We need a remote-controlled tracked mower for steep banks. Dealers will take about 400 a year and sell them on to contractors who mow road banks, orchards and solar farms, where nobody should have to walk beside the blades. The operator stands on the flat, up to 100 m away, and if the radio drops out the machine has to stop by itself. Crews carry petrol and work all day, so it can't wait for a charger.

It should cut 800 mm wide, with the height set from the radio anywhere between 20 and 130 mm. It has to climb, descend and cross 45 degree banks, and drive at 2.5 km/h or better. It must pass under solar panels that hang 700 mm off the ground and through a 1,500 mm gate, and stand in 1,300 mm of trailer length. Net mass should be 235 kg. The electrics are 24 V, with 2,000 W made on board. Blade tips may not exceed 96.5 m/s, the limit in the ANSI B71 mower standards, and the blades need guarding all round against thrown stones. People will drive it into posts, so the front must take a 1,200 N shove.

We're a sheet-metal and welding shop. At this volume there will be no press tools or moulds made for it, so please design around that.

## Design

**What 45 degrees asks for**

The bank sets most of this machine. Adding up the parts, I get about 262 kg net, and 267 with fuel. Along a 45 degree bank that pulls with 267 × 9.81 × sin 45° = 1,850 N. At the sprockets' 105 mm pitch radius, shared by two tracks, this is 97 N m each, and some 106 with track drag.

Hydraulic track motors would do it, but they add a pump, an oil tank and hoses to a machine that must make 2,000 W of electricity anyway. I choose two 24 V, 1,000 W brushless gearmotors at 40:1. Each gives 3.2 N m × 40 × 0.85 = 108 N m rated and twice that at peak, and a spring brake is there to hold the machine when power goes. On that bank it needs at least 97 / 40 = 2.4 N m at the motor, which its order must still call for. Eleven teeth on a 60 mm track pitch at 75 rpm give 3.0 km/h. At peak the 25 mm shaft's key carries 216 / 0.0125 = 17.3 kN, about 103 MPa on its flank.

The sprocket sits high at the rear, so that the motors lie across the machine above the cutting deck. The price is a wrap of only 70 degrees, about two teeth, so the track must run tight. The front axle therefore slides in slots, 20 mm forward to tension the track and 40 mm back to fit it.

Three cast wheels a side run on 20 mm axles. Cantilevered axles would leave the track's outside open, but as the machine noses over an edge each front wheel can carry half its weight, 1,300 N, which on a 74 mm lever twists a 5 mm side plate. I hold each axle at both ends, between the side frame and a folded track beam. Over the 128 mm between them it sees 41 N m, or 52 MPa. Each wheel has two sealed 6204 bearings behind lip seals.

The batteries could sit on top, but they weigh 24 kg, so the electrics box hangs at the rear with its floor at 175 mm.

**One engine, on a deck that moves**

An engine fixed to the chassis would need a belt to the blades that works over the whole range of cutting height. I bolt a vertical-shaft engine straight onto the deck instead and lift both. The blade corners sweep a 400 mm radius, so the tip limit allows 2,300 rpm: 0.400 × 241 rad/s = 96.4 m/s. No governor is that exact, so each engine is set to 2,200 without load. It gives 14 hp at 3,600 rpm, but just below 2,200 it gives 28 N m, or at most 6.5 kW. A belt at 2:1 turns the generator at 4,400 rpm; the rest is for grass.

The deck hangs from four bell cranks with 160 mm arms. Tie rods make each side a parallelogram, so the deck stays level. It weighs about 800 N, which is 128 N m on level arms. Each 1,500 N actuator works on at least 101 mm, giving 151 N m, so one alone can lift it once a failed one, whose screw locks, is unpinned, and a crossbar brings the other side along. The 99 mm stroke takes 12 s at 8 mm/s, and the self-locking screws hold it. The deck's rear corners are cut at 45 degrees, because square ones would strike the gearboxes at the top of the lift.

Two blades swing freely, so a stone folds them back. Each weighs about 0.4 kg and at 2,300 rpm would pull with 0.395 × 0.307 × 241² = 7 kN. A bolt through a loose hole shouldn't carry that, so a steel bush has a spigot in the holder: 7 kN on 133 mm² is 53 MPa, and the M12 bolt only clamps.

**Keeping stones in**

Steel walls reach 5 mm below the blades at the sides and back. The outlets lie above the blades, behind a rubber flap. The front must let standing grass in, so eight separate steel flaps swing inward on a 10 mm rod, and a second rod stops them from opening outward. On the flat a post meets the bumper first. A stump lower than 320 mm meets the flaps, and so does an upright post once the machine climbs more than a few degrees, because the bumper sits higher and leans back. One track at its peak pushes with 216 / 0.105 = 2,060 N; gussets beside the flaps' ears take this to a tube under the deck's nose.

The bumper is 50 × 20 × 2.5 tube, bolted 888 mm apart. Close against the frame it would stand 30 mm behind the flaps, or 49 with the deck lowest, and a post would bend them first. Two 62 mm arms of 50 × 25 tube therefore carry it at least 12 mm ahead of them. A 1,200 N shove at its middle gives 266 N m and 138 MPa, and bends it 4 mm. At its very end it gives 224 N m across the bolt holes, some 217 MPa against the steel's 235.

**How 400 a year gets made**

Frames, deck, levers and covers are laser-cut S235 or DC01, folded where needed and welded. Tube is sawn; pins and hubs are turned. Wheels and sprockets are sand cast with draft from their middle plane, which needs only patterns and a core box. Holes that must line up, as in levers and hangers, are reamed after welding. Engine, gearmotors, actuators, generator, tracks and most electrics are bought.

**Power, leads and stopping**

At rated load the track motors draw 100 A. The generator gives 2,000 / 28 = 71 A, and two 12 V, 40 Ah batteries supply the rest, so a long steep climb drains them. The stop button and key break the control rail: the contactor opens, the brakes close and the ignition is grounded. When the radio signal is lost, the board grounds the ignition at once, but brakes that close at full speed may tip the machine on a 45 degree descent. So it first ramps the tracks to a stand at 0.3 m/s², which takes 0.83 / 0.3 = 2.8 s, and only then opens the contactor. The antenna stands outside the steel box, on its lid. The looms to engine and generator have slack for 140 mm of deck travel, and everything outside the box unplugs without opening it.

**Order of assembly and service**

Chassis, running gear and levers come first. The deck is built complete with engine and rotor, raised from below and pinned. Then come the box, the green frame, the covers and the bumper. In service the hood opens 95 degrees on a gas spring, and the belt's two guard trays slide off with the rotor in place.

**Check against the brief**

- Cut 800 mm: met, at the blades' corners. Height 20 to 130 mm: met, 10 to 150.
- Size: met. Width is 1,277 mm over the bumper, length about 1,150 with the bumper's bolts, height under 620 at the hood's handles.
- Mass 235 kg: missed, at about 262. Thinner frames would save some of it, but I keep the stiffness. Will the buyer accept 262 and what the changes below add?
- 2.5 km/h: met at rated motor speed, 3.0.
- 45 degrees: missed. Drive torque is 106 against 108 N m rated; 5 kg more uses that up, and longer tracks and a rotor brake may well add it, so how long the motors can climb above their rating needs testing too. A slower gear must give the margin: 46:1 makes 124 N m and still 2.6 km/h, with the peak current cut to match. I estimate that it tips, standing, at 47 degrees nose up or down with the deck raised, so the board ramps starts and stops, and such banks are best mown across: 47 degrees puts the centre of gravity at most 301 / tan 47° = 280 mm up, and with the tracks reaching 584 mm to each side it tips there at about 64. The tilt switch opens only at 50 degrees: it stops the engine after a tip and doesn't prevent one. Longer tracks must do that, with the sprockets moved to keep at least 70 degrees of wrap. The tracks' reach at each end is to be worked out, and they'll turn harder. The grip, and the engine's oil supply at that angle, also need testing.
- 24 V: met. 2,000 W: to be tested. It is the generator's rating, but the engine turns it at 4,400 rpm or less, and its single belt must carry that power for long.
- All day on petrol: to be tested. The generator covers the drives up to 71 A, but after a long steep climb the regulator refills the batteries at no more than 12 A.
- Tip speed: to be tested. With the blades' 0.4 mm of play it is 0.4004 × 230.4 = 92.3 m/s at 2,200 rpm, and 2,301 reaches the limit. Whether the governor stays under that when the load drops must be measured.
- 1,200 N at the front: met by the bumper, and by the flaps' rod: 2,060 N on one ear, 8 mm from a gusset, gives at most 15 N m, or 153 MPa. The flaps themselves may bend on a stump that passes under the bumper or on a post met while climbing, and a bent flap may let stones out, so the crew must check them after such a knock. One track at its peak brings the bumper to 237 MPa, about its yield point, and past it at the ends. Both tracks at peak against the bumper or the flaps would give 4,100 N, which I haven't covered. Flaps that survive the knock, and a current limit or a stronger front for that push, are needed before release.
- Thrown stones, and 100 m of radio reach: to be tested.
- Stopping by itself: missed. When the radio drops out the tracks ramp to a stand, but the rotor has no brake and runs on for an estimated ten seconds. Every stop grounds the ignition, so a spring brake on the crankshaft must stop engine and blades together, within the time that mower standards allow; its torque and its place on the shaft are to be worked out. The stop button, the key and a blown fuse still close the tracks' brakes without the board's ramp, which may tip the machine on a 45 degree descent. They too must close only after a ramp, and how that works without the board's or the drives' supply is to be worked out.
- 400 a year without press tools or moulds: met; the castings need patterns, and the rubber and foam strips are cut by knife.

The deck has no skids and doesn't float, so at the lowest cuts it can scalp a crest. That stays open until skids and a floating hang are worked out.

**To do next**

1. Work out the longer tracks, the slower gear, the tougher flaps, the current limit or stronger front, the skids and floating hang, the rotor's brake and the ramp for every stop, and put them into the model that follows, which has none of them yet; it can't be released before.
2. Add up length, mass, tipping, drive torque and generator power again, and do the tests named above, before release.
3. Get the buyer's answer on mass; trials needn't wait.

design.py (build123d, millimetres) builds the pieces and their assembly, and ends with product, the parts list, where each made piece names the folder of its shop programs. Its other words: bodies: what moves as one, the first standing still; joins: how the copies of a body hold; joints: a tree, each at 0 in the pose drawn; stops: copies that meet at the end of a range; loops: pins that close a linkage; couples: gears, screws, belts and cables; rolls: how it runs on the floor; cables: drawn only; order: each copy with the way it comes from, and how far; show: about six seconds of the product at work; along: threaded on before the wire is fixed; yearly: how many are made in a year; spec: the ratings, loads, sizes and flows of such a product; drives: what moves each axis; tools: tool points with their payload. Part 1 of 4:

FILE: design.py
"""Remote-controlled tracked slope mower, 800 mm cut. It drives toward -y; +x is its left side."""
from math import acos, asin, atan2, cos, degrees, hypot, pi, radians, sin, tan

from build123d import *


SIDES = (1, -1)  # left, right
X, Y, Z = Vector(1, 0, 0), Vector(0, 1, 0), Vector(0, 0, 1)
CLEAR = {3: 3.4, 4: 4.5, 5: 5.5, 6: 6.6, 8: 9, 10: 11, 12: 13, 16: 16.5, 20: 20.5}
PITCH = {3: 0.5, 4: 0.7, 5: 0.8, 6: 1, 8: 1.25, 10: 1.5, 12: 1.75, 16: 2, 20: 2.5}

# Chassis
FRAME_X, FRAME_T, FRAME_TOP, FRAME_FRONT, FRAME_REAR = 456, 5, 382, -548, 345
FRAME_IN = FRAME_X - FRAME_T
FLANGE_X, NOSE_FLANGE_X, FLANGE_STEP_Y = 406, 436, -445
SHELF_T, SHELF_REAR, NOSE_BOTTOM, SHELF_DRAIN, SHELF_NOTCH_Y = 3, -485, 318, (411, -499), (-503, -470)
TUBE, TUBE_WALL, TUBE_VENT = 40, 3, 6
CROSS_TUBES, FRAME_TAIL = ((FRAME_FRONT + SHELF_T + TUBE / 2, 330), (325, 130)), 352  # y, z
SIDE_TUBE, SIDE_TUBE_WALL, SIDE_TUBE_FRONT = (25, 50), 2, -375
BEARER_X, BEARER_LENGTH, BEARER_WALL, BUFFER_Y = 240, 145, 4, (372, 470)
BUMPER_Y, BUMPER_Z, BUMPER_W, BUMPER_H, BUMPER_WALL = -628, 346, 20, 50, 2.5
BUMPER_STRAIGHT, BUMPER_R, BUMPER_SWEEP, BUMPER_END = 520, 80, 27, 84
BUMPER_BOLT_X, BUMPER_BOLT_PITCH, BUMPER_PLATE_T, BUMPER_ARM = 444, 26, 8, 62
SLEEVE_D, SLEEVE_HOLE = 12, 12.2

# Running gear
TRACK_X, TRACK_W, TRACK_T, TRACK_CORD, LUG_H, LINKS, LINK_PHASE = 530, 120, 18, 8, 15, 32, 50
HORN_H, DRIVE_HOLE, TRACK_SKIN = 15, (20, 30), 2.5
SKIN_STAR = ((1, -6), (7, -12), (9, -9), (4, 0), (9, 9), (7, 12), (1, 6))
LUG = ((54, -18), (54, -9), (39, 4), (33, 12), (33, 21), (26, 22), (23, 12), (16, 8), (16, -2), (29, -6), (44, -21))
WHEEL_R, WHEEL_W, HUB_R, HUB_W, WEB_T, RIM_T = 90, 36, 32, 54, 6, 6
AXLE_Z, AXLE_Y, AXLE_D, AXLE_PLAY = WHEEL_R + TRACK_T + LUG_H, (-321, -45, 280), 20, 0.04
AXLE_TAKE_UP, AXLE_SLACK, FORK_PLAY = 20, 40, 0.5  # the front axle slides forward to tension the track, and back to fit it
BEARING_D, BEARING_W, BEARING_GAP, CIRCLIP_D, CIRCLIP_T, CIRCLIP_GROOVE = 47, 14, 12, 49.5, 1.75, 1.85
BEARING_OUT, WHEEL_BORE = BEARING_GAP / 2 + BEARING_W, BEARING_D - 0.015  # M7
WHEEL_SEAL_W, SPACER_COLLAR, SPACER_EDGE = 7, (46, 4), 0.5
BEAM_X, BEAM_R, BEAM_T = 588, 43, 4
SPACER_D, SPACER_BORE = 27, 20.5  # a 6204's shoulder, and the seal's shaft
SPACER_FOOT, BACK_WASHER = (44, 4, 18), (44, 21, 8)  # foot: across, rim, end of its cone; the DIN 7349 washer backs the side frame behind it
SPACERS = {"Inner spacer": TRACK_X - BEARING_OUT - FRAME_X, "Outer spacer": BEAM_X - BEAM_T - TRACK_X - BEARING_OUT - FORK_PLAY}
BLOCK_T, BLOCK_W, BLOCK_TAIL, BLOCK_TAP, TENSION_ROD, TENSION_LUG_Y, LUG_T = 20, 35, 38, 15, 100, AXLE_Y[0] + AXLE_SLACK + 47, 6
AXLES = {"Front axle": (FRAME_IN - BLOCK_T - 11, 209, 33), "Axle": (FRAME_IN - BACK_WASHER[2] - 20, 189, 23)}  # inner end, length, thread
SPROCKET_Y, SPROCKET_Z, TEETH, ROOT_R, TIP_R, TOOTH_W = 140, 279, 11, 97, 112, 16
SPROCKET_HUB_R, SPROCKET_HUB_W, DRIVE_D, DRIVE_KEY = 26, 64, 25, (8, 7, 56)
GEAR_FLANGE, GEAR_BOLTS, GEAR_PILOT, MOTOR_OFFSET, MOTOR_R, MOTOR_END = 120, 96, 70, 45, 52, 289
PLUG_D, PLUG_L, MOTOR_PLUG_X, MOTOR_PLUG_Z = 34, 35, 220, 397  # keyed round plugs of the looms

# Lift
PIVOT_Y, PIVOT_Z, ARM, ARM_ANGLE = (-380, -106), 340, 160, 11
CUT_NOW, CUT_LOW, CUT_HIGH = 122, 10, 150
LEVER_X, LEVER_T, LINK_T, LINK_GAP, HANGER_GAP = 388, 8, 6, 1, 1.5
LINK_X, HANGER_X = (LEVER_X - gap - LINK_T for gap in (LINK_GAP, HANGER_GAP))
CRANK, CRANK_ANGLE, TIE_ANGLE, CROSSBAR_AT, CROSSBAR_ANGLE, CROSSBAR_D, CROSSBAR_WALL = 113, 107, 82, 112, 132, 26.9, 2.6
STUB_X, STUB_D, STUB_LENGTH, STUB_COLLAR, LEVER_HUB_D, BUSH_D, BUSH_LENGTH = 386, 22, 32, 55, 36, 25, 30
PIN_D, HANGER_PIN_D, PIN_PLAY = 12, 16, 0.06
HANGER_FOOT, HANGER_TAB, HANGER_DRAIN = (-105, -5), 30, (30, 8)
ACTUATOR_X, ACTUATOR_EYE, EYE_W = 425, (-100, 451), 20

# Deck and rotor
DECK_X, DECK_T, DECK_TOP, SKIRT_Z, DECK_FRONT, DECK_REAR, DECK_CORNER = 414, 3, 220, 117, -594, 275, 240
DECK_TUBE, DECK_TUBE_WALL, ENGINE_BED, NOSE_TUBE_Y = 30, 2, 240, -510  # the engine's bed lies between two cross tubes
FLAPS, FLAP_T, FLAP_GAP, FLAP_FACE, FLAP_KNEE, FLAP_TOP, FLAP_LEAN, FLAP_ROD_D = 8, 2, 0.8, -606, 203, 218, 28, 10
STOP_ROD = (-594, 209)  # y, z
FLAP_ROD, FLAP_EAR, FLAP_EAR_ANGLE, FLAP_HUB_R, FLAP_HOLE, ROD_HOLE = (-595, 186), 69, 54, 12, 10.6, 10.3
GUSSET_T, GUSSET_R, GUSSET_INSET = 3, 8.3, 6.5
FLAP_PITCH = 2 * (DECK_X - DECK_T - 0.6) / FLAPS
REAR_LIP, OUTLET, OUTLET_Z, OUTLET_X = 18, (92, 38), 161, (-104, 0, 104)  # the outlets lie above the blades
REAR_FLAP_T, REAR_FLAP_W, REAR_FLAP_HEM, REAR_BOLT_Z, REAR_BOLT_X, STRIP_T = 5, 336, 126, 198, (-140, 0, 140), 3
ROTOR_Y, CUT_R, DOUBLER_W, DOUBLER_T, ENGINE_BOLT_R, SHAFT_HOLE = -140, 400, 216, 4, 127, 70
ENGINE_Z, CRANK_D, CRANK_LENGTH, CRANK_KEY, CENTRE_BOLT_D = DECK_TOP + DOUBLER_T, 25.4, 80, (6.35, 6.35, 54), 11.11  # 1 inch shaft, 7/16-20 UNF
GENERATOR_Y, GENERATOR_D, GENERATOR_KEY, GENERATOR_EAR, BELT_SLACK, BELT_TAKE_UP = ROTOR_Y + 280, 19, (6, 6, 18), 86, 20, 25
PULLEY_Z, PULLEY_W, PULLEY_PITCH_D = 188, 22, (140, 70)
BELT_W, BELT_H, BELT_OVER, GROOVE_DEPTH = 13, 8, 3, 12  # A section
GROOVE_HALF_ANGLE, SMALL_HALF_ANGLE, SMALL_PULLEY = 19, 17, 118  # ISO 4183: a small pulley has the narrower groove
HOLDER_Z, HOLDER_T, HOLDER_BOLT_R, BLADE_HUB_D, BLADE_FLANGE_D, BLADE_FLANGE_T = 142, 10, 36, 45, 98, 12
BLADE_PIVOT_R, BLADE_T, BLADE_W, BLADE_BUSH_D, BLADE_PLAY, BLADE_EDGE, BEVEL = 240, 5, 60, 26, 0.4, 85, 30
BLADE_SEAT_D, BLADE_SPIGOT = 18, (17.9, 9)
GUARD_X, GUARD_Z, GUARD_BOLT_X, GUARD_GAP = 106, 174.5, 122, 0.5
GUARDS = {"Belt guard": (209, (ROTOR_Y + 60, 190)), "Pulley guard": (ROTOR_Y - 110, (ROTOR_Y - 60,))}  # y of the closed end and of the bolts
TANK_X, TANK_Y, TANK_SIZE, TANK_EAR, TANK_FILLER_X = -270, ROTOR_Y, (160, 230, 250), (93, 55), 44

# Green frame and covers
RAIL, RAIL_WALL, RAIL_X, RAIL_TOP, KNEE_Y, NOSE_Y, NOSE_SLOPE, HOOP_Y, SHOULDER_SLOPE = 30, 2, 344, 563, -326, -538, 28, 315, 17
RAIL_IN, RAIL_OUT, HOOP_FRONT = RAIL_X - RAIL / 2, RAIL_X + RAIL / 2, HOOP_Y - RAIL / 2
FOOT_T, FOOT_REACH, FOOT_BOLTS = 4, 24, ((RAIL_OUT + 24, -526), (431, HOOP_FRONT - 24))
TAB_W, TAB_T, TAB_REACH, TAB_TAIL = 25, 8, 14, 13
SKIN, SKIN_GAP, PANEL_TOP, PANEL_BOLT_Y, NOSE_BOLT_Z = 1.5, 1.5, 561, -258, 420
OPENING_X, OPENING_REAR, OPENING_NOSE = 262, 200, (165, -468)
COVER_X, COVER_EDGE_Z, COVER_SLOPE, COVER_BOTTOM, COVER_FRONT, COVER_BOLT_Z = 449, 526, 20, 387, -534, 462
COVER_SLOTS, COVER_SLOT_Y, COVER_SLOT_PITCH, GILLS, GILL_PITCH = 15, -125, 26.3, 4, 29
GILL = ((373, -412), (437, -344), (435, -366), (373, -417))
COVER_WINDOW = ((-298, 414, 4), (-276, 400, 6), (-174, 400, 4), (-190, 434, 6), (-286, 430, 6))
NOSE_VENT = ((181, -524), (212, -501), (264, -478), (301, -373), (313, -364), (289, -494))
NOSE_VENT_MESH = ((172, -520), (176, -531), (296, -501), (322, -358), (311, -354), (294, -368))
HOOD_TOP, HOOD_X, HOOD_NOSE, HOOD_SHOULDER_Y, HOOD_REAR = 609, 250, (150, -423), -328, 195
HOOD_CHIN, HOOD_FLANK, HOOD_LIP, HOOD_BEND = (180, -502, 497), 36, 10, 5
HOOD_CENTRE_Y, LONG_VENT_Y, NAME_PLATE = -187, 137, (250, 55, 0.8)
LONG_VENT = ((-137, -67), (137, -67), (209, 0), (137, 67), (-137, 67), (-209, 0))
SIDE_VENT = ((155, -38), (226, -110), (226, 110), (155, 38))
CHIN_VENT = ((36, -121), (158, -121), (141, -23), (99, -23), (80, -61), (36, -61))
FLANK_SLOTS, FLANK_SLOT_Y, FLANK_SLOT_PITCH = 27, -290, 16.3
MESH_T, MESH_HOLE, MESH_PITCH, MESH_LAP = 0.8, 4.2, 5.6, 8
HANDLE_AT, HANDLE_ANGLE, HANDLE_PITCH, HANDLE_H = (57, -55), 25.5, 117, 32
LATCH_Y, LATCH_PIVOT, LATCH_OPEN = -82, (-23, 1), 30
HINGE_X, HINGE_Y, HINGE_Z, HINGE_SCREW, HOOD_OPEN, SEAL_T = 170, 241, 568, (15, 26), 95, 3  # the lip squeezes the foam to 2
HINGE_PLATE = (60, 55, 6)
STAY_X, STAY_HEAD, STAY_FOOT_Y, BALL_D, BALL_H, STAY_EAR_T, STAY_PLATE_T = 227, (91, 585), -200, 10, 13, 4, 5  # the hood's gas spring

# Rear box, hung low so that the mower stands on a 45 degree bank
BOX_X, BOX_FRONT, BOX_REAR, BOX_FLOOR, BOX_TOP, BOX_KNEE, BOX_LOW, BOX_ROOF, BOX_LIP, BUFFER_H = 400, 302, 502, 175, 470, 383, 395, 360, 30, 25
LID_FRONT, LID_SCREWS, LID_SCREW_PITCH, LID_SEAL_T, LID_GAP, LID_EAVES = 338, 7, 124, 4, 2.7, 5
FLOOR_DOUBLER, FLOOR_DOUBLER_Y = (36, 184, 3), 400
BATTERY, BATTERY_PLAY, BATTERY_Y, CLAMP_X, CLAMP_Y, CLAMP_T = (197, 165, 170), 3, 394, 216, 404, 5
BATTERY_X, BATTERY_PAD, TRAY_RIM = (BATTERY[0] + BATTERY_PLAY) / 2, (140, 12, 4), 18
FAN_AT, FAN_SCREWS, FILTER_FOOT = (415, 320), 71.5, 3
CLIP_AT, CLIP_HOLE, CLIP_H = (425, 60), 6.5, 8
BOARD, BOARD_R, BOARD_T, BOARD_HOLES, STANDOFF = (150, 100), 3, 1.6, [(x, y) for x in (-70, 0, 70) for y in (-45, 45)], 10
SOCKETS = {"supply": (-54, 39), "left lift": (-34, 39), "right lift": (-14, 39), "engine": (15, 39), "contactor": (38, 39), "fan": (54, 39),
           "receiver": (-52, -41), "left track": (-33, -41), "right track": (-14, -41), "gauge": (16, -41), "tilt": (34, -41)}
PANEL_HOLE, DEVICE_GASKET, DEVICE_GAP = 22.4, (28, 22, 1), 0.8  # each lid device sits on a gasket


# ---------------------------------------------------------------- geometry
def polar(r, angle, about=(0, 0)):
    return about[0] + r * cos(radians(angle)), about[1] + r * sin(radians(angle))


def slope(angle):
    return tan(radians(angle))


def grid(w, h, about=(0, 0)):
    return [(about[0] + i * w / 2, about[1] + j * h / 2) for j in SIDES for i in SIDES]


def both_sides(half):
    """The whole outline from its +x half."""
    return [*half, *((-p[0], *p[1:]) for p in reversed(half))]


def rectangle(size, about=(0, 0), r=0):
    return [(about[0] + i * size[0] / 2, about[1] + j * size[1] / 2, r) for i, j in ((-1, -1), (1, -1), (1, 1), (-1, 1))]


def seat(origin, up, along=None):
    """The place of a piece whose z axis points along `up`."""
    up = Vector(up).normalized()
    if along is None:
        along = Y if abs(up.X) > 0.99 else X - up * up.X
    return Location(Plane(origin, x_dir=along, z_dir=up))


def side_plane(x):
    return Plane.YZ.offset(x)


def front_plane(y):
    """Seen from the front: x to the right, z up, its normal toward -y."""
    return Plane.XZ.offset(-y)


def inset(corners, distances):
    """The corners of an anticlockwise polygon whose edges are moved in by these distances."""
    points = [Vector(*p[:2]) for p in corners]
    inward = [Z.cross(b - a).normalized() for a, b in zip(points, points[1:] + points[:1])]
    moved = []
    for k, p in enumerate(points):
        w0, w1, s0, s1 = inward[k - 1], inward[k], distances[k - 1], distances[k]
        c = w0.dot(w1)
        q = p + (w0 * (s0 - c * s1) + w1 * (s1 - c * s0)) / (1 - c * c)
        moved.append((q.X, q.Y))
    return moved


def grown(corners, by):
    return inset(corners, [-by] * len(corners))


def wrap_angles(circles):
    """For a band round circles (u, v, r) in anticlockwise order: the angle at which it leaves each."""
    return [degrees(atan2(b[1] - a[1], b[0] - a[0]) - acos((a[2] - b[2]) / hypot(b[0] - a[0], b[1] - a[1]))) for a, b in zip(circles, [*circles[1:], circles[0]])]


# ---------------------------------------------------------------- sketches and features
def band_line(circles, more=0):
    """Straights and arcs round the circles, each `more` larger."""
    leave, edges = wrap_angles(circles), []
    for k, (a, b) in enumerate(zip(circles, [*circles[1:], circles[0]])):
        turn = (leave[(k + 1) % len(circles)] - leave[k]) % 360
        on_b = [polar(b[2] + more, leave[k] + turn * f, b) for f in (0, 0.5, 1)]
        edges += [Edge.make_line(polar(a[2] + more, leave[k], a), on_b[0]), Edge.make_three_point_arc(*on_b)]
    return edges


def hull(circles, more=0):
    return Face(Wire(band_line(circles, more)))


def outline(corners, plane=Plane.XY):
    """A sketch through corners (u, v), or (u, v, radius) where one is rounded."""
    with BuildSketch() as sketch:
        area = sum(a[0] * b[1] - a[1] * b[0] for a, b in zip(corners, [*corners[1:], corners[0]]))
        Polygon(*(p[:2] for p in (corners if area > 0 else corners[::-1])), align=None)
        for p in corners:
            if len(p) > 2 and p[2]:
                fillet(sketch.vertices().sort_by_distance((*p[:2], 0))[0], p[2])
    return plane * sketch.sketch


def block(xs, ys, zs, r=0, mode=Mode.ADD):
    """An upright block between these limits, its corners rounded to r."""
    (x0, x1), (y0, y1) = sorted(xs), sorted(ys)
    extrude(outline([(x0, y0, r), (x1, y0, r), (x1, y1, r), (x0, y1, r)], Plane.XY.offset(min(zs))), abs(zs[1] - zs[0]), dir=Z, mode=mode)


def bosses(plane, spots, d, start, end, mode=Mode.ADD):
    """Round bosses from start to end along the plane's normal."""
    with BuildSketch(plane.offset(min(start, end))) as sketch:
        with Locations(*spots):
            Circle(d / 2)
    extrude(sketch.sketch, abs(end - start), dir=plane.z_dir, mode=mode)


def holes(plane, spots, d, start=-10, end=10):
    bosses(plane, spots, d, start, end, Mode.SUBTRACT)


def slots(plane, spots, length, width, angle=0, depth=5):
    with BuildSketch(plane) as sketch:
        with Locations(*spots):
            SlotOverall(length, width, rotation=angle)
    extrude(sketch.sketch, depth, both=True, mode=Mode.SUBTRACT)


def window(plane, corners, depth=3):
    extrude(outline(corners, plane), depth, both=True, mode=Mode.SUBTRACT)


def turned(profile, mode=Mode.ADD):
    """Revolves the corners (r, z) about the z axis."""
    revolve(outline(profile, Plane.XZ), Axis.Z, mode=mode)


def hexagon(flats, z0, z1, bevel=True):
    with BuildPart() as head:
        with BuildSketch(Plane.XY.offset(z0)):
            RegularPolygon(flats / 2, 6, major_radius=False)
        extrude(amount=z1 - z0)
        if bevel:
            edge = min(0.06 * flats, (z1 - z0) / 4)
            turned([(0, z0), (flats / 2 - 0.02, z0), (0.6 * flats, z0 + edge), (0.6 * flats, z1 - edge), (flats / 2 - 0.02, z1), (0, z1)], Mode.INTERSECT)
    add(head.part)


def keyway(shaft, key, z0, z1):
    """A hub's keyway toward +x."""
    block((0, keyway_depth(shaft, key)), (-key[0] / 2, key[0] / 2), (z0, z1), mode=Mode.SUBTRACT)


def keyway_depth(shaft, key):
    return round(shaft / 2 + key[1] / 2 + 0.2, 1)


def key_seat(shaft, key, z):
    """A shaft's round-ended key seat toward +x, its middle at z."""
    with BuildSketch(side_plane(shaft / 2 - key[1] / 2)) as sketch:
        with Locations((0, z)):
            SlotOverall(key[2], key[0], rotation=90)
    extrude(sketch.sketch, key[1], mode=Mode.SUBTRACT)


def folded(facets, out, t, r, folds=None, seam=0.2):
    """Sheet metal, t thick, behind flat facets with corners (x, y, z) or (x, y, z, radius). The first facet faces `out`.
    Each pair in folds (by default, each facet and the next) is bent to the inside radius r; other shared edges are seams."""
    # The seams are welded shut and dressed; they are drawn as the brake leaves them
    folds = folds or [(k, k + 1) for k in range(len(facets) - 1)]
    loops = [list(f) for f in facets]
    sides = lambda loop: [(tuple(a[:3]), tuple(b[:3])) for a, b in zip(loop, loop[1:] + loop[:1])]
    normal = lambda loop: sum((Vector(a).cross(Vector(b)) for a, b in sides(loop)), Vector()).normalized()
    if normal(loops[0]).dot(Vector(out)) < 0:
        loops[0].reverse()
    for i, j in folds:
        if set(sides(loops[i])) & set(sides(loops[j])):
            loops[j].reverse()
    owner = {side: i for i, loop in enumerate(loops) for side in sides(loop)}
    normals, flats, solids = [normal(loop) for loop in loops], {}, []
    planes = [Plane(loop[0][:3], x_dir=Vector(loop[1][:3]) - Vector(loop[0][:3]), z_dir=n) for loop, n in zip(loops, normals)]
    convex = lambda i, j, a, b: normals[j].dot(normals[i].cross(Vector(b) - Vector(a))) < 0
    for i, loop in enumerate(loops):  # each flat ends where its bends begin
        setbacks = []
        for a, b in sides(loop):
            j = owner.get((b, a))
            half = 0 if j is None else slope(normals[i].get_angle(normals[j]) / 2)
            setbacks.append(0 if j is None else (r + t * convex(i, j, a, b)) * half if (i, j) in folds or (j, i) in folds else t * half + seam)
        ends = [planes[i].from_local_coords(c) for c in inset([tuple(planes[i].to_local_coords(Vector(p[:3]))) for p in loop], setbacks)]
        flats.update(zip(sides(loop), zip(ends, ends[1:] + ends[:1])))
    corners = [{a: [flats[a, b][0]] for a, b in sides(loop)} for loop in loops]
    for i, j in folds:
        a, b = next(side for side in sides(loops[i]) if owner.get(side[::-1]) == j)
        (p, q), (q2, p2), d, n = flats[a, b], flats[b, a], (Vector(b) - Vector(a)).normalized(), normals[i]
        meets = lambda corner: sum(corner in side and (i, owner.get(side[::-1])) in folds for side in sides(loops[i])) > 1
        p, q = p + d * (max(0, (p2 - p).dot(d)) + t * meets(a)), q + d * (min(0, (q2 - q).dot(d)) - t * meets(b))
        for corner, end, way in ((a, p, 1), (b, q, -1)):
            if meets(corner):  # a relief where two bends meet
                root, far = next(flats[side][::way] for side in sides(loops[j]) if side[way < 0] == corner)
                corners[j][corner] = [root + d * (end - root).dot(d), root + (far - root).normalized() * 2 * t][::way]
        axis = Axis(p - n * (r + t) if convex(i, j, a, b) else p + n * r, n.cross(normals[j]))
        solids.append(Solid.revolve(Face(Wire.make_polygon([p, q, q - n * t, p - n * t])), n.get_angle(normals[j]), axis))
    for loop, plane, flat in zip(loops, planes, corners):
        shape = [(*tuple(plane.to_local_coords(c))[:2], *p[3:]) for p in loop for c in flat[tuple(p[:3])]]
        solids.insert(0, extrude(outline(shape, plane), t, dir=-plane.z_dir, mode=Mode.PRIVATE))
    add(solids[0].fuse(*solids[1:]))


def strips(section, half):
    """Facets of a section (y, z) that runs from x = -half to half."""
    return [[(-half, *a), (half, *a), (half, *b), (-half, *b)] for a, b in zip(section, section[1:])]


def box_tube(size, wall, length, start=0, end=0, height=None):
    """Tube along x, square unless it has a height of its own; its ends are mitred in plan by these angles."""
    with BuildSketch(side_plane(-size)) as section:
        RectangleRounded(size, height or size, 2 * wall)
        RectangleRounded(size - 2 * wall, (height or size) - 2 * wall, wall, mode=Mode.SUBTRACT)
    extrude(section.sketch, length + 2 * size)
    cuts = [(-size * slope(start), -size), (length - size * slope(end), -size), (length + size * slope(end), size), (size * slope(start), size)]
    extrude(outline(cuts), height or size, both=True, mode=Mode.INTERSECT)


def mitred(points, k):
    """Length and end mitres of the k-th tube on a centre line."""
    ways = [b - a for a, b in zip(points, points[1:])]
    turn = lambda i: round(ways[i].get_angle(ways[i + 1]) / 2, 3) if 0 <= i < len(ways) - 1 else 0
    return ways[k].length, turn(k - 1), -turn(k)


# ---------------------------------------------------------------- worked-out places
TRACK_WHEELS = ((AXLE_Y[0], AXLE_Z, WHEEL_R), (AXLE_Y[2], AXLE_Z, WHEEL_R), (SPROCKET_Y, SPROCKET_Z, ROOT_R))
CORD_LINE = band_line(TRACK_WHEELS, TRACK_CORD)
LINK = sum(e.length for e in CORD_LINE) / LINKS
TOOTH_ANGLE = wrap_angles(TRACK_WHEELS)[2] + degrees((LINK_PHASE - LINK) / (ROOT_R + TRACK_CORD))
LIFT_RANGE = [degrees(asin(sin(radians(ARM_ANGLE)) + (cut - CUT_NOW) / ARM)) - ARM_ANGLE for cut in (CUT_LOW, CUT_HIGH)]
PIVOTS = [(y, PIVOT_Z) for y in PIVOT_Y]
HANGER_PINS = [polar(ARM, ARM_ANGLE, p) for p in PIVOTS]
TIE_PINS = [polar(CRANK, TIE_ANGLE, p) for p in PIVOTS]
CRANK_PIN = polar(CRANK, CRANK_ANGLE, PIVOTS[0])
CLOSED, EYE_TO_EYE, EXTENDED = ((Vector(polar(CRANK, CRANK_ANGLE + a, PIVOTS[0])) - Vector(ACTUATOR_EYE)).length for a in (LIFT_RANGE[0], 0, LIFT_RANGE[1]))
ACTUATOR_WAY = (Vector(0, *CRANK_PIN) - Vector(0, *ACTUATOR_EYE)).normalized()
ENGINE_BOLTS = [polar(ENGINE_BOLT_R, 45 + 90 * k) for k in range(4)]
HOLDER_BOLTS = [polar(HOLDER_BOLT_R, 45 + 90 * k) for k in range(4)]
GUARD_BOLTS = [(s * GUARD_BOLT_X, y) for _, rows in GUARDS.values() for y in rows for s in SIDES]
DECK_TUBE_Y = [ROTOR_Y + s * (ENGINE_BED + DECK_TUBE) / 2 for s in SIDES]
PIVOT_SPAN = PIVOT_Y[1] - PIVOT_Y[0]
HANGER_TABS = [k * PIVOT_SPAN + sum(HANGER_FOOT) / 2 for k in (0, 1)]  # from the front pin
TANK_BOLTS = grid(2 * TANK_EAR[0], 2 * TANK_EAR[1], (TANK_X, TANK_Y))
GENERATOR_BOLTS = [(s * GENERATOR_EAR, GENERATOR_Y) for s in SIDES]
BUMPER_BOLTS = grid(2 * BUMPER_BOLT_X, BUMPER_BOLT_PITCH, (0, BUMPER_Z))
BUFFERS = [(s * BEARER_X, y) for y in BUFFER_Y for s in SIDES]


def nose_z(y, top=PANEL_TOP):
    return top - (KNEE_Y - y) * slope(NOSE_SLOPE)


def cover_z(x, y=0):
    return nose_z(min(y, KNEE_Y), COVER_EDGE_Z + (COVER_X - x) * slope(COVER_SLOPE))


RAIL_LINE = [Vector(0, HOOP_FRONT, RAIL_TOP - RAIL / 2), Vector(0, KNEE_Y + RAIL / 2 * slope(NOSE_SLOPE / 2), RAIL_TOP - RAIL / 2),
             Vector(0, NOSE_Y + RAIL / 2, nose_z(NOSE_Y, RAIL_TOP) - RAIL / 2 * slope(45 - NOSE_SLOPE / 2)), Vector(0, NOSE_Y + RAIL / 2, FRAME_TOP)]
HOOP_LINE = [Vector(x, HOOP_Y, z) for x, z in both_sides([
    (FRAME_X - RAIL / 2, FRAME_TOP), (FRAME_X - RAIL / 2, RAIL_TOP - (FRAME_X - RAIL_OUT) * slope(SHOULDER_SLOPE) - RAIL / 2 * slope(45 - SHOULDER_SLOPE / 2)),
    (RAIL_OUT - RAIL / 2 * slope(SHOULDER_SLOPE / 2), RAIL_TOP - RAIL / 2)])]
PANEL_X, PANEL_REAR, PANEL_FRONT, COVER_IN = RAIL_IN - SKIN_GAP, HOOP_FRONT - SKIN_GAP, NOSE_Y + 1, RAIL_OUT + SKIN_GAP
NOSE_PLANE = Plane((0, KNEE_Y, PANEL_TOP), x_dir=X, z_dir=(0, -slope(NOSE_SLOPE), 1))
COVER_UP = Vector(slope(COVER_SLOPE), 0, 1).normalized()
COVER_DOWN = Y.cross(COVER_UP)
CHIN_PLANE = Plane((0, HOOD_NOSE[1], HOOD_TOP), x_dir=X, z_dir=(0, HOOD_CHIN[2] - HOOD_TOP, HOOD_NOSE[1] - HOOD_CHIN[1]))
CHEEK_EDGE = Vector(HOOD_X, HOOD_SHOULDER_Y) - Vector(HOOD_NOSE)
CHEEK_PLANE = Plane((*HOOD_NOSE, HOOD_TOP), x_dir=CHEEK_EDGE, z_dir=(Vector(HOOD_CHIN) - Vector(*HOOD_NOSE, HOOD_TOP)).cross(CHEEK_EDGE))
HINGE_LEAF = Plane((0, HINGE_Y, HINGE_Z), x_dir=-X, z_dir=(0, 1, 1))  # its y runs up the hood's back
HINGE_STANDOFF = (HINGE_Y + HINGE_Z - HOOD_REAR - HOOD_TOP) * sin(pi / 4)
STAY_FOOT = STAY_FOOT_Y, RAIL_TOP - RAIL + BALL_H
STAY_SHUT, STAY_OPEN = ((Vector(HINGE_Y, HINGE_Z) + (Vector(STAY_HEAD) - Vector(HINGE_Y, HINGE_Z)).rotate(Axis.Z, -a) - Vector(STAY_FOOT)).length
                        for a in (0, HOOD_OPEN))
STAY_WAY = (Vector(0, *STAY_FOOT) - Vector(0, *STAY_HEAD)).normalized()
LID_PLANE = Plane((0, BOX_KNEE, BOX_TOP), x_dir=-X, z_dir=(0, BOX_TOP - BOX_LOW, BOX_REAR - BOX_KNEE))  # its y runs up the slope


def on_nose(plan):
    """Corners in plan, as they lie in the top panel's slope."""
    return [(x, (y - KNEE_Y) / cos(radians(NOSE_SLOPE))) for x, y in plan]


def flip(v, s):
    return Vector(s * Vector(v).X, Vector(v).Y, Vector(v).Z)


def handle_seat(s):
    along = CHEEK_PLANE.x_dir.rotate(Axis((0, 0, 0), CHEEK_PLANE.z_dir), HANDLE_ANGLE)
    return seat(flip(CHEEK_PLANE.from_local_coords(HANDLE_AT), s), flip(CHEEK_PLANE.z_dir, s), flip(along, s))


# Seats of the covers' bolts, on the outer skin; each has x pointing away from the tube that carries its tab.
SLOPE_TAB_REACH, CORNER_TAB_REACH = 17, 20
PANEL_SEATS = [*(seat((x, HOOP_FRONT - TAB_REACH, PANEL_TOP), Z, -Y) for x in (RAIL_IN - 18, 0, 18 - RAIL_IN)),
               *(seat((s * (RAIL_IN - TAB_REACH), PANEL_BOLT_Y, PANEL_TOP), Z, -s * X) for s in SIDES),
               *(seat((s * (RAIL_IN - TAB_REACH), PANEL_FRONT, NOSE_BOLT_Z), -Y, -s * X) for s in SIDES)]
COVER_BOLT_X = 402, RAIL_OUT + SLOPE_TAB_REACH * COVER_DOWN.X + SKIN * COVER_UP.X, RAIL_OUT + (CORNER_TAB_REACH + SKIN) * sin(pi / 4)
COVER_SEATS = {s: [seat(flip(p, s), flip(up, s), flip(along, s)) for p, up, along in (
    ((COVER_BOLT_X[0], HOOP_FRONT - TAB_REACH, cover_z(COVER_BOLT_X[0])), COVER_UP, -Y),
    ((COVER_X, HOOP_FRONT - TAB_REACH, COVER_BOLT_Z), X, -Y),
    ((COVER_BOLT_X[1], PANEL_BOLT_Y, cover_z(COVER_BOLT_X[1])), COVER_UP, COVER_DOWN),
    ((COVER_BOLT_X[2], COVER_FRONT + COVER_BOLT_X[2] - COVER_IN, NOSE_BOLT_Z), X - Y, X + Y))] for s in SIDES}

# Electrical units in the rear box: seat on the sheet's inside, spacing of their four screws
BOX_WALL, BOX_BASE, LID_INSET = BOX_FRONT + SKIN, BOX_FLOOR + SKIN, SKIN + LID_GAP
UNITS = {"Track controller": ([seat((s * 315, 410, BOX_BASE), Z, -X) for s in SIDES], (70, 130)),
         **{name: ([seat((x, BOX_WALL, z), Y, -X)], spacing) for name, x, z, spacing in (
             ("Regulator", 120, 418, (100, 60)), ("Starter fuse box", -120, 418, (70, 40)), ("Contactor", 262, 300, (50, 36)), ("Fuse holder", 245, 410, (70, 20)),
             ("Equaliser", 0, 400, (50, 20)), ("Tilt switch", 0, 440, (50, 20)), ("Receiver", -245, 410, (50, 20)))}}
BOARD_SEAT = seat((-300, BOX_FRONT + STANDOFF, 310), Y, -X)
GLAND_X = {32: 330, 16: 377}  # by thread; they lie level with the motors' plugs
LID_DEVICES = {"Stop button": (-300, -76), "Key switch": (300, -66), "Battery gauge": (-120, -31), "Overvoltage switch": (-35, -31), "Generator lamp": (35, -31),
               "Antenna": (120, -31)}


# ---------------------------------------------------------------- chassis
def axle_slot(face):
    slots(face, [(AXLE_Y[0] + (AXLE_SLACK - AXLE_TAKE_UP) / 2, AXLE_Z)], AXLE_SLACK + AXLE_TAKE_UP + CLEAR[20], CLEAR[20])


def make_side_frame(s=1):
    """Folded plate: inner track beam, motor plate and top rail in one."""
    with BuildPart() as part:
        web = [(FRAME_FRONT, FRAME_TOP), (FRAME_FRONT, 304), (-490, 304, 20), (-425, 150, 40), (-365, AXLE_Z - BEAM_R, 40),
               (FRAME_TAIL, AXLE_Z - BEAM_R, 25), (FRAME_TAIL, 205, 40), (FRAME_REAR, 235, 40), (FRAME_REAR, FRAME_TOP)]
        flange = [(FRAME_X, FRAME_FRONT), (FRAME_X, FRAME_REAR), (FLANGE_X, FRAME_REAR), (FLANGE_X, FLANGE_STEP_Y), (NOSE_FLANGE_X, FLANGE_STEP_Y),
                  (NOSE_FLANGE_X, FRAME_FRONT)]
        folded([[(FRAME_X, *p) for p in web], [(*p, FRAME_TOP) for p in flange]], X, FRAME_T, FRAME_T)
        face = side_plane(FRAME_X)
        holes(face, PIVOTS, CLEAR[16])
        holes(face, [(y, AXLE_Z) for y in AXLE_Y[1:]], CLEAR[20])
        axle_slot(face)
        holes(face, [(SPROCKET_Y, SPROCKET_Z)], GEAR_PILOT + 0.4)
        holes(face, grid(GEAR_BOLTS, GEAR_BOLTS, (SPROCKET_Y, SPROCKET_Z)), CLEAR[10])
        holes(Plane.XY.offset(FRAME_TOP), [FOOT_BOLTS[1]], CLEAR[8])
        holes(Plane.XY.offset(FRAME_TOP), [CLIP_AT], CLIP_HOLE)
        notch = CRANK_BOSS_D / 2 + 4  # lets the front levers in from below
        block((FLANGE_X - 10, ACTUATOR_X - 7), (CRANK_PIN[0] - notch, CRANK_PIN[0] + notch), (FRAME_TOP - FRAME_T, FRAME_TOP), 5, Mode.SUBTRACT)
        if s < 0:
            mirror(about=Plane.YZ, mode=Mode.REPLACE)
    return part.part


def make_side_frame_right():
    return make_side_frame(-1)


def make_track_beam(s=1):
    """Roof over the axles, open for the wheels, and the outer flange that carries the axles."""
    top, bottom, front, rear = AXLE_Z + BEAM_R, AXLE_Z - BEAM_R, AXLE_Y[0] - 24, AXLE_Y[2] + 10
    with BuildPart() as part:
        flange = [(front, top), (front, top - 14), (rear, top - 14), (rear, top)]
        roof = [(BEAM_X, front), (BEAM_X, rear), (FRAME_X, rear), (FRAME_X, front)]
        folded([[(BEAM_X, *p) for p in flange], [(*p, top) for p in roof]], X, BEAM_T, BEAM_T)
        ends = top - 2 * BEAM_T - bottom
        with BuildSketch(side_plane(BEAM_X)):
            with Locations(((front + rear) / 2, bottom + ends / 2)):
                SlotCenterToCenter(rear - front, ends)
        extrude(amount=-BEAM_T)
        face, half = side_plane(BEAM_X), WHEEL_W / 2 + 6
        holes(face, [(y, AXLE_Z) for y in AXLE_Y[1:]], CLEAR[20])
        axle_slot(face)
        for y0, y1 in ((front - 30, AXLE_Y[0] + AXLE_SLACK + 85), (AXLE_Y[1] - 92, AXLE_Y[1] + 92), (SPROCKET_Y - 55, rear + 30)):
            block((TRACK_X - half, TRACK_X + half), (y0, y1), (top - 6, top + 1), 12, Mode.SUBTRACT)
        if s < 0:
            mirror(about=Plane.YZ, mode=Mode.REPLACE)
    return part.part


def make_track_beam_right():
    return make_track_beam(-1)


def make_front_shelf():
    with BuildPart() as part:
        top = both_sides([(NOSE_FLANGE_X, FRAME_FRONT), (NOSE_FLANGE_X, FLANGE_STEP_Y), (FLANGE_X, FLANGE_STEP_Y), (FLANGE_X, SHELF_REAR, 4)])
        wall = strips([(FRAME_FRONT, FRAME_TOP), (FRAME_FRONT, NOSE_BOTTOM)], NOSE_FLANGE_X)
        folded([[(x, y, FRAME_TOP, *r) for x, y, *r in top], *wall], Z, SHELF_T, SHELF_T)
        holes(Plane.XY.offset(FRAME_TOP), both_sides([FOOT_BOLTS[0]]), CLEAR[8])
        holes(Plane.XY.offset(FRAME_TOP), both_sides([SHELF_DRAIN]), 5)
        slots(Plane.XY.offset(FRAME_TOP), [(s * NOSE_FLANGE_X, y) for s in SIDES for y in SHELF_NOTCH_Y], 18, 5, 90)  # they mark the stitch welds
    return part.part


def make_cross_tube():
    with BuildPart() as part:
        box_tube(TUBE, TUBE_WALL, 2 * FRAME_IN)
        holes(Plane.XY, [(FRAME_IN, 0)], TUBE_VENT, -TUBE, 0)  # vent for welding
    return part.part


SIDE_TUBE_LENGTH = CROSS_TUBES[1][0] + TUBE / 2 - SIDE_TUBE_FRONT


def make_side_tube():
    """Welded along the side frame above the axles: it leads the track's side thrust into the rear cross tube."""
    with BuildPart() as part:
        box_tube(SIDE_TUBE[0], SIDE_TUBE_WALL, SIDE_TUBE_LENGTH, height=SIDE_TUBE[1])
    return part.part


def make_box_bearer():
    """Angle along x; its flat leg is on top once it is placed."""
    with BuildPart() as part:
        section = [(0, 0), (TUBE, 0), (TUBE, BEARER_WALL), (BEARER_WALL, BEARER_WALL), (BEARER_WALL, TUBE), (0, TUBE)]
        extrude(outline(section, Plane.YZ), BEARER_LENGTH)
        holes(Plane.XY, BEARER_HOLES, CLEAR[8])
    return part.part


BEARER_Y = CROSS_TUBES[1][0] + TUBE / 2
BEARER_HOLES = [(y - BEARER_Y, 22) for y in BUFFER_Y]
BUMPER_PLATE_HOLES = [(0, s * BUMPER_BOLT_PITCH / 2) for s in SIDES]


def make_bumper_arm():
    """Carries the bumper ahead of the flaps at every cutting height, so that on the flat a post meets it first."""
    with BuildPart() as part:
        box_tube(SIDE_TUBE[0], SIDE_TUBE_WALL, BUMPER_ARM, height=SIDE_TUBE[1])
    return part.part


def make_bumper_plate():
    with BuildPart() as part:
        with BuildSketch():
            RectangleRounded(2 * (FRAME_X - BUMPER_BOLT_X), BUMPER_H - 2, 2)
        extrude(amount=BUMPER_PLATE_T)
        holes(Plane.XY, BUMPER_PLATE_HOLES, 8)
    return part.part


def bumper_line():
    with BuildLine() as line:
        middle = Line((-BUMPER_STRAIGHT, 0), (BUMPER_STRAIGHT, 0))
        for s in SIDES:
            bend = JernArc(middle @ (s > 0), (s, 0), BUMPER_R, s * BUMPER_SWEEP)
            Line(bend @ 1, bend @ 1 + (bend % 1) * BUMPER_END)
    return line.wire()


BUMPER_TIP = Vector(polar(BUMPER_END, BUMPER_SWEEP, polar(BUMPER_R, BUMPER_SWEEP - 90, (BUMPER_STRAIGHT, BUMPER_R))))
BUMPER_WAY = Vector(polar(1, BUMPER_SWEEP))


def make_bumper():
    with BuildPart() as part:
        with BuildSketch(Plane(BUMPER_TIP, x_dir=Z.cross(BUMPER_WAY), z_dir=BUMPER_WAY)):
            RectangleRounded(BUMPER_W, BUMPER_H, 2 * BUMPER_WALL)
            RectangleRounded(BUMPER_W - 2 * BUMPER_WALL, BUMPER_H - 2 * BUMPER_WALL, BUMPER_WALL, mode=Mode.SUBTRACT)
        sweep(path=bumper_line())
        holes(Plane.XZ, grid(2 * BUMPER_BOLT_X, BUMPER_BOLT_PITCH), CLEAR[8], -BUMPER_W, BUMPER_W)
        holes(Plane.XZ, grid(2 * BUMPER_BOLT_X, BUMPER_BOLT_PITCH), SLEEVE_HOLE, 0, BUMPER_W)
    return part.part


def make_bumper_sleeve():
    """Keeps the bolt from crushing the tube."""
    return make_ring(SLEEVE_D, CLEAR[8], BUMPER_W - BUMPER_WALL)


def make_bumper_plug():
    with BuildPart() as part:
        w, h = BUMPER_W / 2, BUMPER_H / 2
        block((-w, w), (-h, h), (0, 4), 2 * BUMPER_WALL)
        chamfer(part.faces().sort_by(Axis.Z)[-1].edges(), 1.5)
        wall = BUMPER_WALL - 0.04  # its ribs press in the tube
        block((wall - w, w - wall), (wall - h, h - wall), (-12, 0), BUMPER_WALL)
        block((4 - w, w - 4), (4 - h, h - 4), (-12, 0), 1, Mode.SUBTRACT)
    return part.part


def make_tension_lug():
    with BuildPart() as part:
        extrude(outline([(-BLOCK_T / 2, -20), (12, -14, 6), (12, 14, 6), (-BLOCK_T / 2, 20)]), LUG_T)
        holes(Plane.XY, [(0, 0)], CLEAR[10])
    return part.part


def make_actuator_lug():
    """Its origin is the middle of the pin's hole."""
    foot = FRAME_TOP - ACTUATOR_EYE[1]
    with BuildPart() as part:
        with BuildSketch(Plane.YZ):
            Polygon((-15, foot), (55, foot), polar(15, 30), (-15, 0), align=None)
            Circle(15)
            Circle(PIN_D / 2, mode=Mode.SUBTRACT)
        extrude(amount=LINK_T)
    return part.part


# ---------------------------------------------------------------- running gear
def link_seat(k):
    """On the track's inner face at link k: x across, y along the tread, z outward."""
    run = (sum(e.length for e in CORD_LINE[:4]) + LINK_PHASE + k * LINK) % (LINK * LINKS)
    for edge in CORD_LINE:
        if run <= edge.length:
            break
        run -= edge.length
    p, way = edge @ (run / edge.length), edge % (run / edge.length)
    out = Vector(0, way.Y, -way.X)
    return seat(Vector(0, p.X, p.Y) - out * TRACK_CORD, out, X)


def make_track():
    """Endless rubber track 120 x 60 x 32 with steel cords and drive bars."""
    with BuildPart() as link:
        for s in SIDES:
            root, crown = ([(s * x, y) for x, y in corners] for corners in (grown(LUG, 4.5), LUG))
            loft([outline(root, Plane.XY.offset(TRACK_T - 4)), outline(crown, Plane.XY.offset(TRACK_T + LUG_H))], ruled=True)
            inner = WHEEL_W / 2 + 2
            loft([outline([(s * x0, -w), (s * x1, -w), (s * x1, w), (s * x0, w)], Plane.XY.offset(z))
                  for x0, x1, w, z in ((inner, inner + 18, 13, 3), (inner + 3, inner + 11, 7, -HORN_H))], ruled=True)  # guide horn
    with BuildPart() as hole:
        w, l = DRIVE_HOLE
        block((-w / 2, w / 2), (-l / 2, l / 2), (-4, TRACK_T - TRACK_SKIN))
        extrude(outline(both_sides(SKIN_STAR)), TRACK_T + 4)  # mud leaves through the skin
    with BuildPart() as part:
        extrude(Plane.YZ * (hull(TRACK_WHEELS, TRACK_T) - hull(TRACK_WHEELS)), TRACK_W / 2, both=True)
        for s in SIDES:  # the grooves beside the middle band
            extrude(side_plane(s * 11.5) * (hull(TRACK_WHEELS, TRACK_T + 1) - hull(TRACK_WHEELS, TRACK_T - 1.5)), 0.75, both=True, mode=Mode.SUBTRACT)
        add([link_seat(k + 0.5) * link.part for k in range(LINKS)])
        add([link_seat(k) * hole.part for k in range(LINKS)], mode=Mode.SUBTRACT)
        block((-TRACK_W, TRACK_W), (-600, 600), (-20, 0), mode=Mode.SUBTRACT)  # the lugs flatten on the ground
    return part.part


def wheel_section(stock=0, bore=WHEEL_BORE / 2):
    """The upper and lower halves of the wheel's section, with draft from the middle plane and `stock` on tread and hub faces."""
    half = [(bore, HUB_W / 2 + stock), (HUB_R, HUB_W / 2 + stock), (HUB_R + 0.7, WEB_T / 2, 4), (WHEEL_R - RIM_T - 0.5, WEB_T / 2, 4),
            (WHEEL_R - RIM_T, WHEEL_W / 2), (WHEEL_R + stock, WHEEL_W / 2)]
    return half, [(r, -z, *more) for r, z, *more in reversed(half)]


def make_wheel():
    """Its tread spans the track's drive holes. Each bearing is pressed in against a circlip."""
    with BuildPart() as part:
        upper, lower = wheel_section()
        turned(upper + lower)
        chamfer(part.edges().filter_by(GeomType.CIRCLE).filter_by(lambda e: abs(e.radius - WHEEL_BORE / 2) < 0.01), 0.5)
        for s in SIDES:
            holes(Plane.XY, [(0, 0)], CIRCLIP_D, s * BEARING_GAP / 2, s * (BEARING_GAP / 2 - CIRCLIP_GROOVE))
    return part.part


def make_axle(length=AXLES["Axle"][1]):
    """M20 at both ends, tightened to 150 N m; once plated it is a sliding fit in the bearings."""
    with BuildPart() as part:
        Cylinder((AXLE_D - AXLE_PLAY) / 2, length, align=(Align.CENTER, Align.CENTER, Align.MIN))
        chamfer(part.edges().filter_by(GeomType.CIRCLE), 1.5)
    return part.part


def make_front_axle():
    return make_axle(AXLES["Front axle"][1])


def make_ring(d, bore, length, edge=0):
    with BuildPart() as part:
        with BuildSketch():
            Circle(d / 2)
            Circle(bore / 2, mode=Mode.SUBTRACT)
        extrude(amount=length)
        if edge:
            chamfer(part.edges().filter_by(GeomType.CIRCLE), edge)
    return part.part


def make_spacer(length):
    """It stands on its foot, which spreads the axle's clamp and moment over the plate and bridges the front axle's slot."""
    (foot, rim, cone), bore, r, c = SPACER_FOOT, SPACER_BORE / 2, SPACER_D / 2, SPACER_EDGE
    with BuildPart() as part:
        turned([(bore, 0), (foot / 2, 0), (foot / 2, rim), (r, cone), (r, length), (bore, length)])
        rims = part.edges().filter_by(GeomType.CIRCLE).group_by(Axis.Z)
        chamfer(rims[0] + rims[-1], c)
    return part.part


def make_inner_spacer():
    return make_spacer(SPACERS["Inner spacer"])


def make_bearing_spacer():
    """Its collar keeps it in the middle of the wheel until the axle is in."""
    (collar, t), bore, r = SPACER_COLLAR, SPACER_BORE / 2, SPACER_D / 2
    half = [(bore, BEARING_GAP / 2 - SPACER_EDGE), (bore + SPACER_EDGE, BEARING_GAP / 2), (r, BEARING_GAP / 2), (r, t / 2), (collar / 2, t / 2)]
    with BuildPart() as part:
        turned(half + [(r, -z) for r, z in reversed(half)])
    return part.part

def make_wheel_seal():
    """Its lip runs on the spacer, and holds it while the wheel is fitted."""
    r, lip, w = BEARING_D / 2, SPACER_D / 2, WHEEL_SEAL_W
    with BuildPart() as part:
        turned([(r, 0), (r, w), (lip + 1, w), (lip, w - 3), (lip + 2, 1.5), (lip + 4, 1.5), (lip + 4, w - 2), (r - 2, w - 2), (r - 2, 0)])
    return part.part


def make_outer_spacer():
    return make_spacer(SPACERS["Outer spacer"])


def make_tension_block(bore=CLEAR[20]):
    with BuildPart() as part:
        block((-BLOCK_W / 2, BLOCK_TAIL), (-BLOCK_W / 2, BLOCK_W / 2), (0, BLOCK_T))
        holes(Plane.XY, [(0, 0)], bore, 0, BLOCK_T)
        holes(side_plane(BLOCK_TAIL), [(0, BLOCK_T / 2)], 10, -BLOCK_TAP - 3, 0)
        holes(side_plane(BLOCK_TAIL), [(0, BLOCK_T / 2)], 8.5, -BLOCK_TAP - 6, 0)
    return part.part


def make_inner_tension_block():
    """Tapped M20: it is the front axle's inner nut."""
    return make_tension_block(AXLE_D)


def sprocket_casting(stock=0):
    """Hub, web with three windows, rim and teeth, drafted from the middle plane."""
    with BuildPart() as upper:
        top = SPROCKET_HUB_W / 2 + stock
        turned([(0, 0), (0, top), (SPROCKET_HUB_R, top), (SPROCKET_HUB_R + 0.6, 5, 4), (ROOT_R - 13, 5, 2.5), (ROOT_R - 12, TOOTH_W / 2),
                (ROOT_R - 0.3, TOOTH_W / 2), (ROOT_R, 0)])
        tooth = [(ROOT_R - 6, -13), (TIP_R, -8), (TIP_R, 8), (ROOT_R - 6, 13)]
        cog = loft([outline(tooth), outline(grown(tooth, -0.3), Plane.XY.offset(TOOTH_W / 2))], ruled=True, mode=Mode.PRIVATE)
        with PolarLocations(0, TEETH):
            add(cog)
        opening = loft([Pos(0, 0, z) * hull([(*polar(58, -24), 15), (*polar(60, 0), 18), (*polar(58, 24), 15)], z * slope(2)) for z in (0, 7)], ruled=True,
                       mode=Mode.PRIVATE)
        with PolarLocations(0, 3, start_angle=60):
            add(opening, mode=Mode.SUBTRACT)
        mirror(about=Plane.XY)
    return upper.part


def make_sprocket():
    with BuildPart() as part:
        add(sprocket_casting())
        end, r = SPROCKET_HUB_W / 2, DRIVE_D / 2
        turned([(0, -end), (r + 0.5, -end), (r, 0.5 - end), (r, end - 0.5), (r + 0.5, end), (0, end)], Mode.SUBTRACT)
        keyway(DRIVE_D, DRIVE_KEY, -end, end)
    return part.part


END_WASHER = 40, 5


def make_end_washer():
    return make_ring(END_WASHER[0], 11.5, END_WASHER[1])


SHOULDER = TRACK_X - SPROCKET_HUB_W / 2 - FRAME_IN  # from the gearbox's flange to the sprocket


def make_gearmotor():
    """Flange face on z = 0, output toward +z; the motor and its brake lie offset behind the gearbox."""
    motor = (MOTOR_OFFSET, MOTOR_OFFSET)
    with BuildPart() as part:
        block((-GEAR_FLANGE / 2, GEAR_FLANGE / 2), (-GEAR_FLANGE / 2, GEAR_FLANGE / 2), (-14, 0), 12)
        bosses(Plane.XY, [(0, 0)], GEAR_PILOT, 0, 3)
        extrude(Pos(0, 0, -85) * hull([(0, 0, 58), (*motor, MOTOR_R + 1)]), 72)
        bosses(Plane.XY, [motor], 2 * MOTOR_R - 4, -245, -85)
        for z in (-99, -255):
            bosses(Plane.XY, [motor], 2 * MOTOR_R, z, z + 14)
        bosses(Plane.XY, [motor], 88, -MOTOR_END, -250)  # brake
        holes(Plane.XY, grid(GEAR_BOLTS, GEAR_BOLTS), 10, -20, 0)
        holes(Plane.XY, [(0, 0)], 35.1, -70, 3)
        holes(Plane.XY, [(0, 0)], 100.4, -50.1, -29.9)
    return part.part


def keyed_plug(plane, spot, start):
    """A round plug on its socket, with its coupling ring; it stands along the plane's normal."""
    bosses(plane, [spot], PLUG_D - 6, start, start + PLUG_L)
    bosses(plane, [spot], PLUG_D, start + 8, start + 20)


def make_motor_plug():
    """The motor's angled socket with the loom's plug, which points along +x; its origin is on the motor's axis."""
    height = MOTOR_PLUG_Z - SPROCKET_Z - MOTOR_OFFSET
    with BuildPart() as part:
        block((-9, 16), (-16, 16), (40, height + 16), 4)
        holes(Plane.YZ, [(0, 0)], 2 * MOTOR_R - 4, -16, 16)
        keyed_plug(Plane.YZ, (0, height), 16)
    return part.part


def make_gearmotor_output():
    end = SHOULDER + SPROCKET_HUB_W - 2
    with BuildPart() as part:
        r = DRIVE_D / 2 - 0.01
        turned([(0, -69), (17.5, -69), (17.5, -50), (50, -50), (50, -30), (17.5, -30), (17.5, SHOULDER), (r, SHOULDER), (r, end - 1), (r - 1, end), (0, end)])
        key_seat(DRIVE_D, DRIVE_KEY, SHOULDER + SPROCKET_HUB_W / 2 - 1)
        holes(Plane.XY, [(0, 0)], 10, end - 24, end)
    return part.part


# ---------------------------------------------------------------- lift
def make_lever(lobes, front=False):
    """Bell crank about the x axis: the arm that carries the deck, and an upright with these lobes."""
    with BuildPart() as part:
        with BuildSketch(Plane.YZ) as sketch:
            add(hull([(0, 0, 28), (*polar(ARM, ARM_ANGLE), 18)]))
            add(hull([(0, 0, 28), *lobes]))
            fillet(sketch.vertices().sort_by_distance((*polar(45, (ARM_ANGLE + TIE_ANGLE) / 2), 0))[0], 25)
        extrude(amount=LEVER_T)
        holes(Plane.YZ, [(0, 0)], LEVER_HUB_D + 0.3)
        holes(Plane.YZ, [polar(ARM, ARM_ANGLE)], HANGER_PIN_D)
        holes(Plane.YZ, [polar(CRANK, TIE_ANGLE)], PIN_D)
        if front:
            holes(Plane.YZ, [polar(CRANK, CRANK_ANGLE)], PIN_D)
            holes(Plane.YZ, [polar(CROSSBAR_AT, CROSSBAR_ANGLE)], CROSSBAR_D + 0.3)
    return part.part


def make_front_lever():
    lobes = [(*polar(CRANK, TIE_ANGLE), 15), (*polar(CRANK, CRANK_ANGLE), 17), (*polar(CROSSBAR_AT, CROSSBAR_ANGLE), 22)]
    return make_lever(lobes, front=True)


def make_rear_lever():
    return make_lever([(*polar(CRANK, TIE_ANGLE), 15)])


def make_lever_hub():
    return make_ring(LEVER_HUB_D, BUSH_D, BUSH_LENGTH, 0.5)


CROSSBAR_LENGTH = 2 * (LEVER_X + LEVER_T + 2)


def make_crossbar():
    return make_ring(CROSSBAR_D, CROSSBAR_D - 2 * CROSSBAR_WALL, CROSSBAR_LENGTH)


STUB_JOURNAL, STUB_END = STUB_D - 0.06, FRAME_IN - STUB_X


def make_pivot_stub():
    r, collar, bore = STUB_JOURNAL / 2, STUB_COLLAR / 2, CLEAR[16] / 2
    with BuildPart() as part:
        turned([(bore, 0), (r - 0.5, 0), (r, 0.5), (r, STUB_LENGTH), (collar - 0.5, STUB_LENGTH), (collar, STUB_LENGTH + 0.5), (collar, STUB_END), (bore, STUB_END)])
    return part.part


def make_tie_rod():
    with BuildPart() as part:
        extrude(Plane.YZ * hull([(0, 0, 14), (PIVOT_SPAN, 0, 14)]), LINK_T)
        holes(Plane.YZ, [(0, 0), (PIVOT_SPAN, 0)], PIN_D)
    return part.part


def make_hanger():
    """One plate for both pins of a side, located in the deck by two tabs; its origin is the middle of the front pin's hole."""
    foot, (heel, toe), pins = DECK_TOP - HANGER_PINS[0][1], HANGER_FOOT, [(0, 0), (PIVOT_SPAN, 0)]
    with BuildPart() as part:
        with BuildSketch(Plane.YZ):
            with Locations(*pins):
                Polygon((heel, foot), (toe, foot), polar(20, -9), polar(20, 148), align=None)
                Circle(20)
            Polygon((toe, foot), (PIVOT_SPAN + toe, foot), (PIVOT_SPAN + toe, foot + DECK_TUBE), (toe, foot + DECK_TUBE), align=None)
            with Locations(*((y, foot) for y in HANGER_TABS)):
                Rectangle(HANGER_TAB, 2 * DECK_T)
            with Locations((sum(HANGER_TABS) / 2, foot)):  # rain and spilt fuel run off here
                SlotOverall(HANGER_DRAIN[0], 2 * HANGER_DRAIN[1], mode=Mode.SUBTRACT)
        extrude(amount=LINK_T)
        holes(Plane.YZ, pins, HANGER_PIN_D)
    return part.part


E_CLIPS = {PIN_D: (9, 18.5, 1.1), HANGER_PIN_D: (12, 23, 1.3)}  # DIN 6799 by pin: groove, outside, thickness
LINK_GRIP, LUG_GRIP, PIN_HEAD, PIN_TIP = LINK_T + LINK_GAP + LEVER_T + 0.5, EYE_W + 2 * LINK_T + 1.5, 3, 3
HANGER_GRIP = LINK_T + HANGER_GAP + LEVER_T + 2  # the lever, not the clip, takes the deck's side thrust


def pin_shank(d, grip):
    """From under the head to the tip, with the groove for its E-clip."""
    r, (groove, _, t) = (d - PIN_PLAY) / 2, E_CLIPS[d]
    end = grip + t + 0.05 + PIN_TIP
    return [(r, 0), (r, grip), (groove / 2, grip), (groove / 2, end - PIN_TIP), (r, end - PIN_TIP), (r, end - 0.8), (r - 0.8, end), (0, end)]


def make_pin(d, grip):
    with BuildPart() as part:
        turned([(0, -PIN_HEAD), (d / 2 + 3, -PIN_HEAD), (d / 2 + 3, 0), *pin_shank(d, grip)])
    return part.part


def make_link_pin():
    return make_pin(PIN_D, LINK_GRIP)


def make_hanger_pin():
    return make_pin(HANGER_PIN_D, HANGER_GRIP)


def make_actuator_pin():
    return make_pin(PIN_D, LUG_GRIP)


CRANK_BOSS_D, CRANK_BOSS = 24, ACTUATOR_X - EYE_W / 2 - 0.5 - LEVER_X - LEVER_T
CRANK_GRIP = LEVER_T + CRANK_BOSS + EYE_W + 1.5


def make_crank_pin():
    return make_pin(PIN_D, CRANK_GRIP)


def make_crank_boss():
    """Welded to the front lever; it carries the pin right up to the rod's eye."""
    return make_ring(CRANK_BOSS_D, PIN_D, CRANK_BOSS)


ROD_D, NUT_LENGTH, ACTUATOR_NOSE = 20, 15, CLOSED - 22
NUT_HOME = ACTUATOR_NOSE - 12 - NUT_LENGTH - (EXTENDED - CLOSED)
ACTUATOR_LEAD = (30, 0, 34)
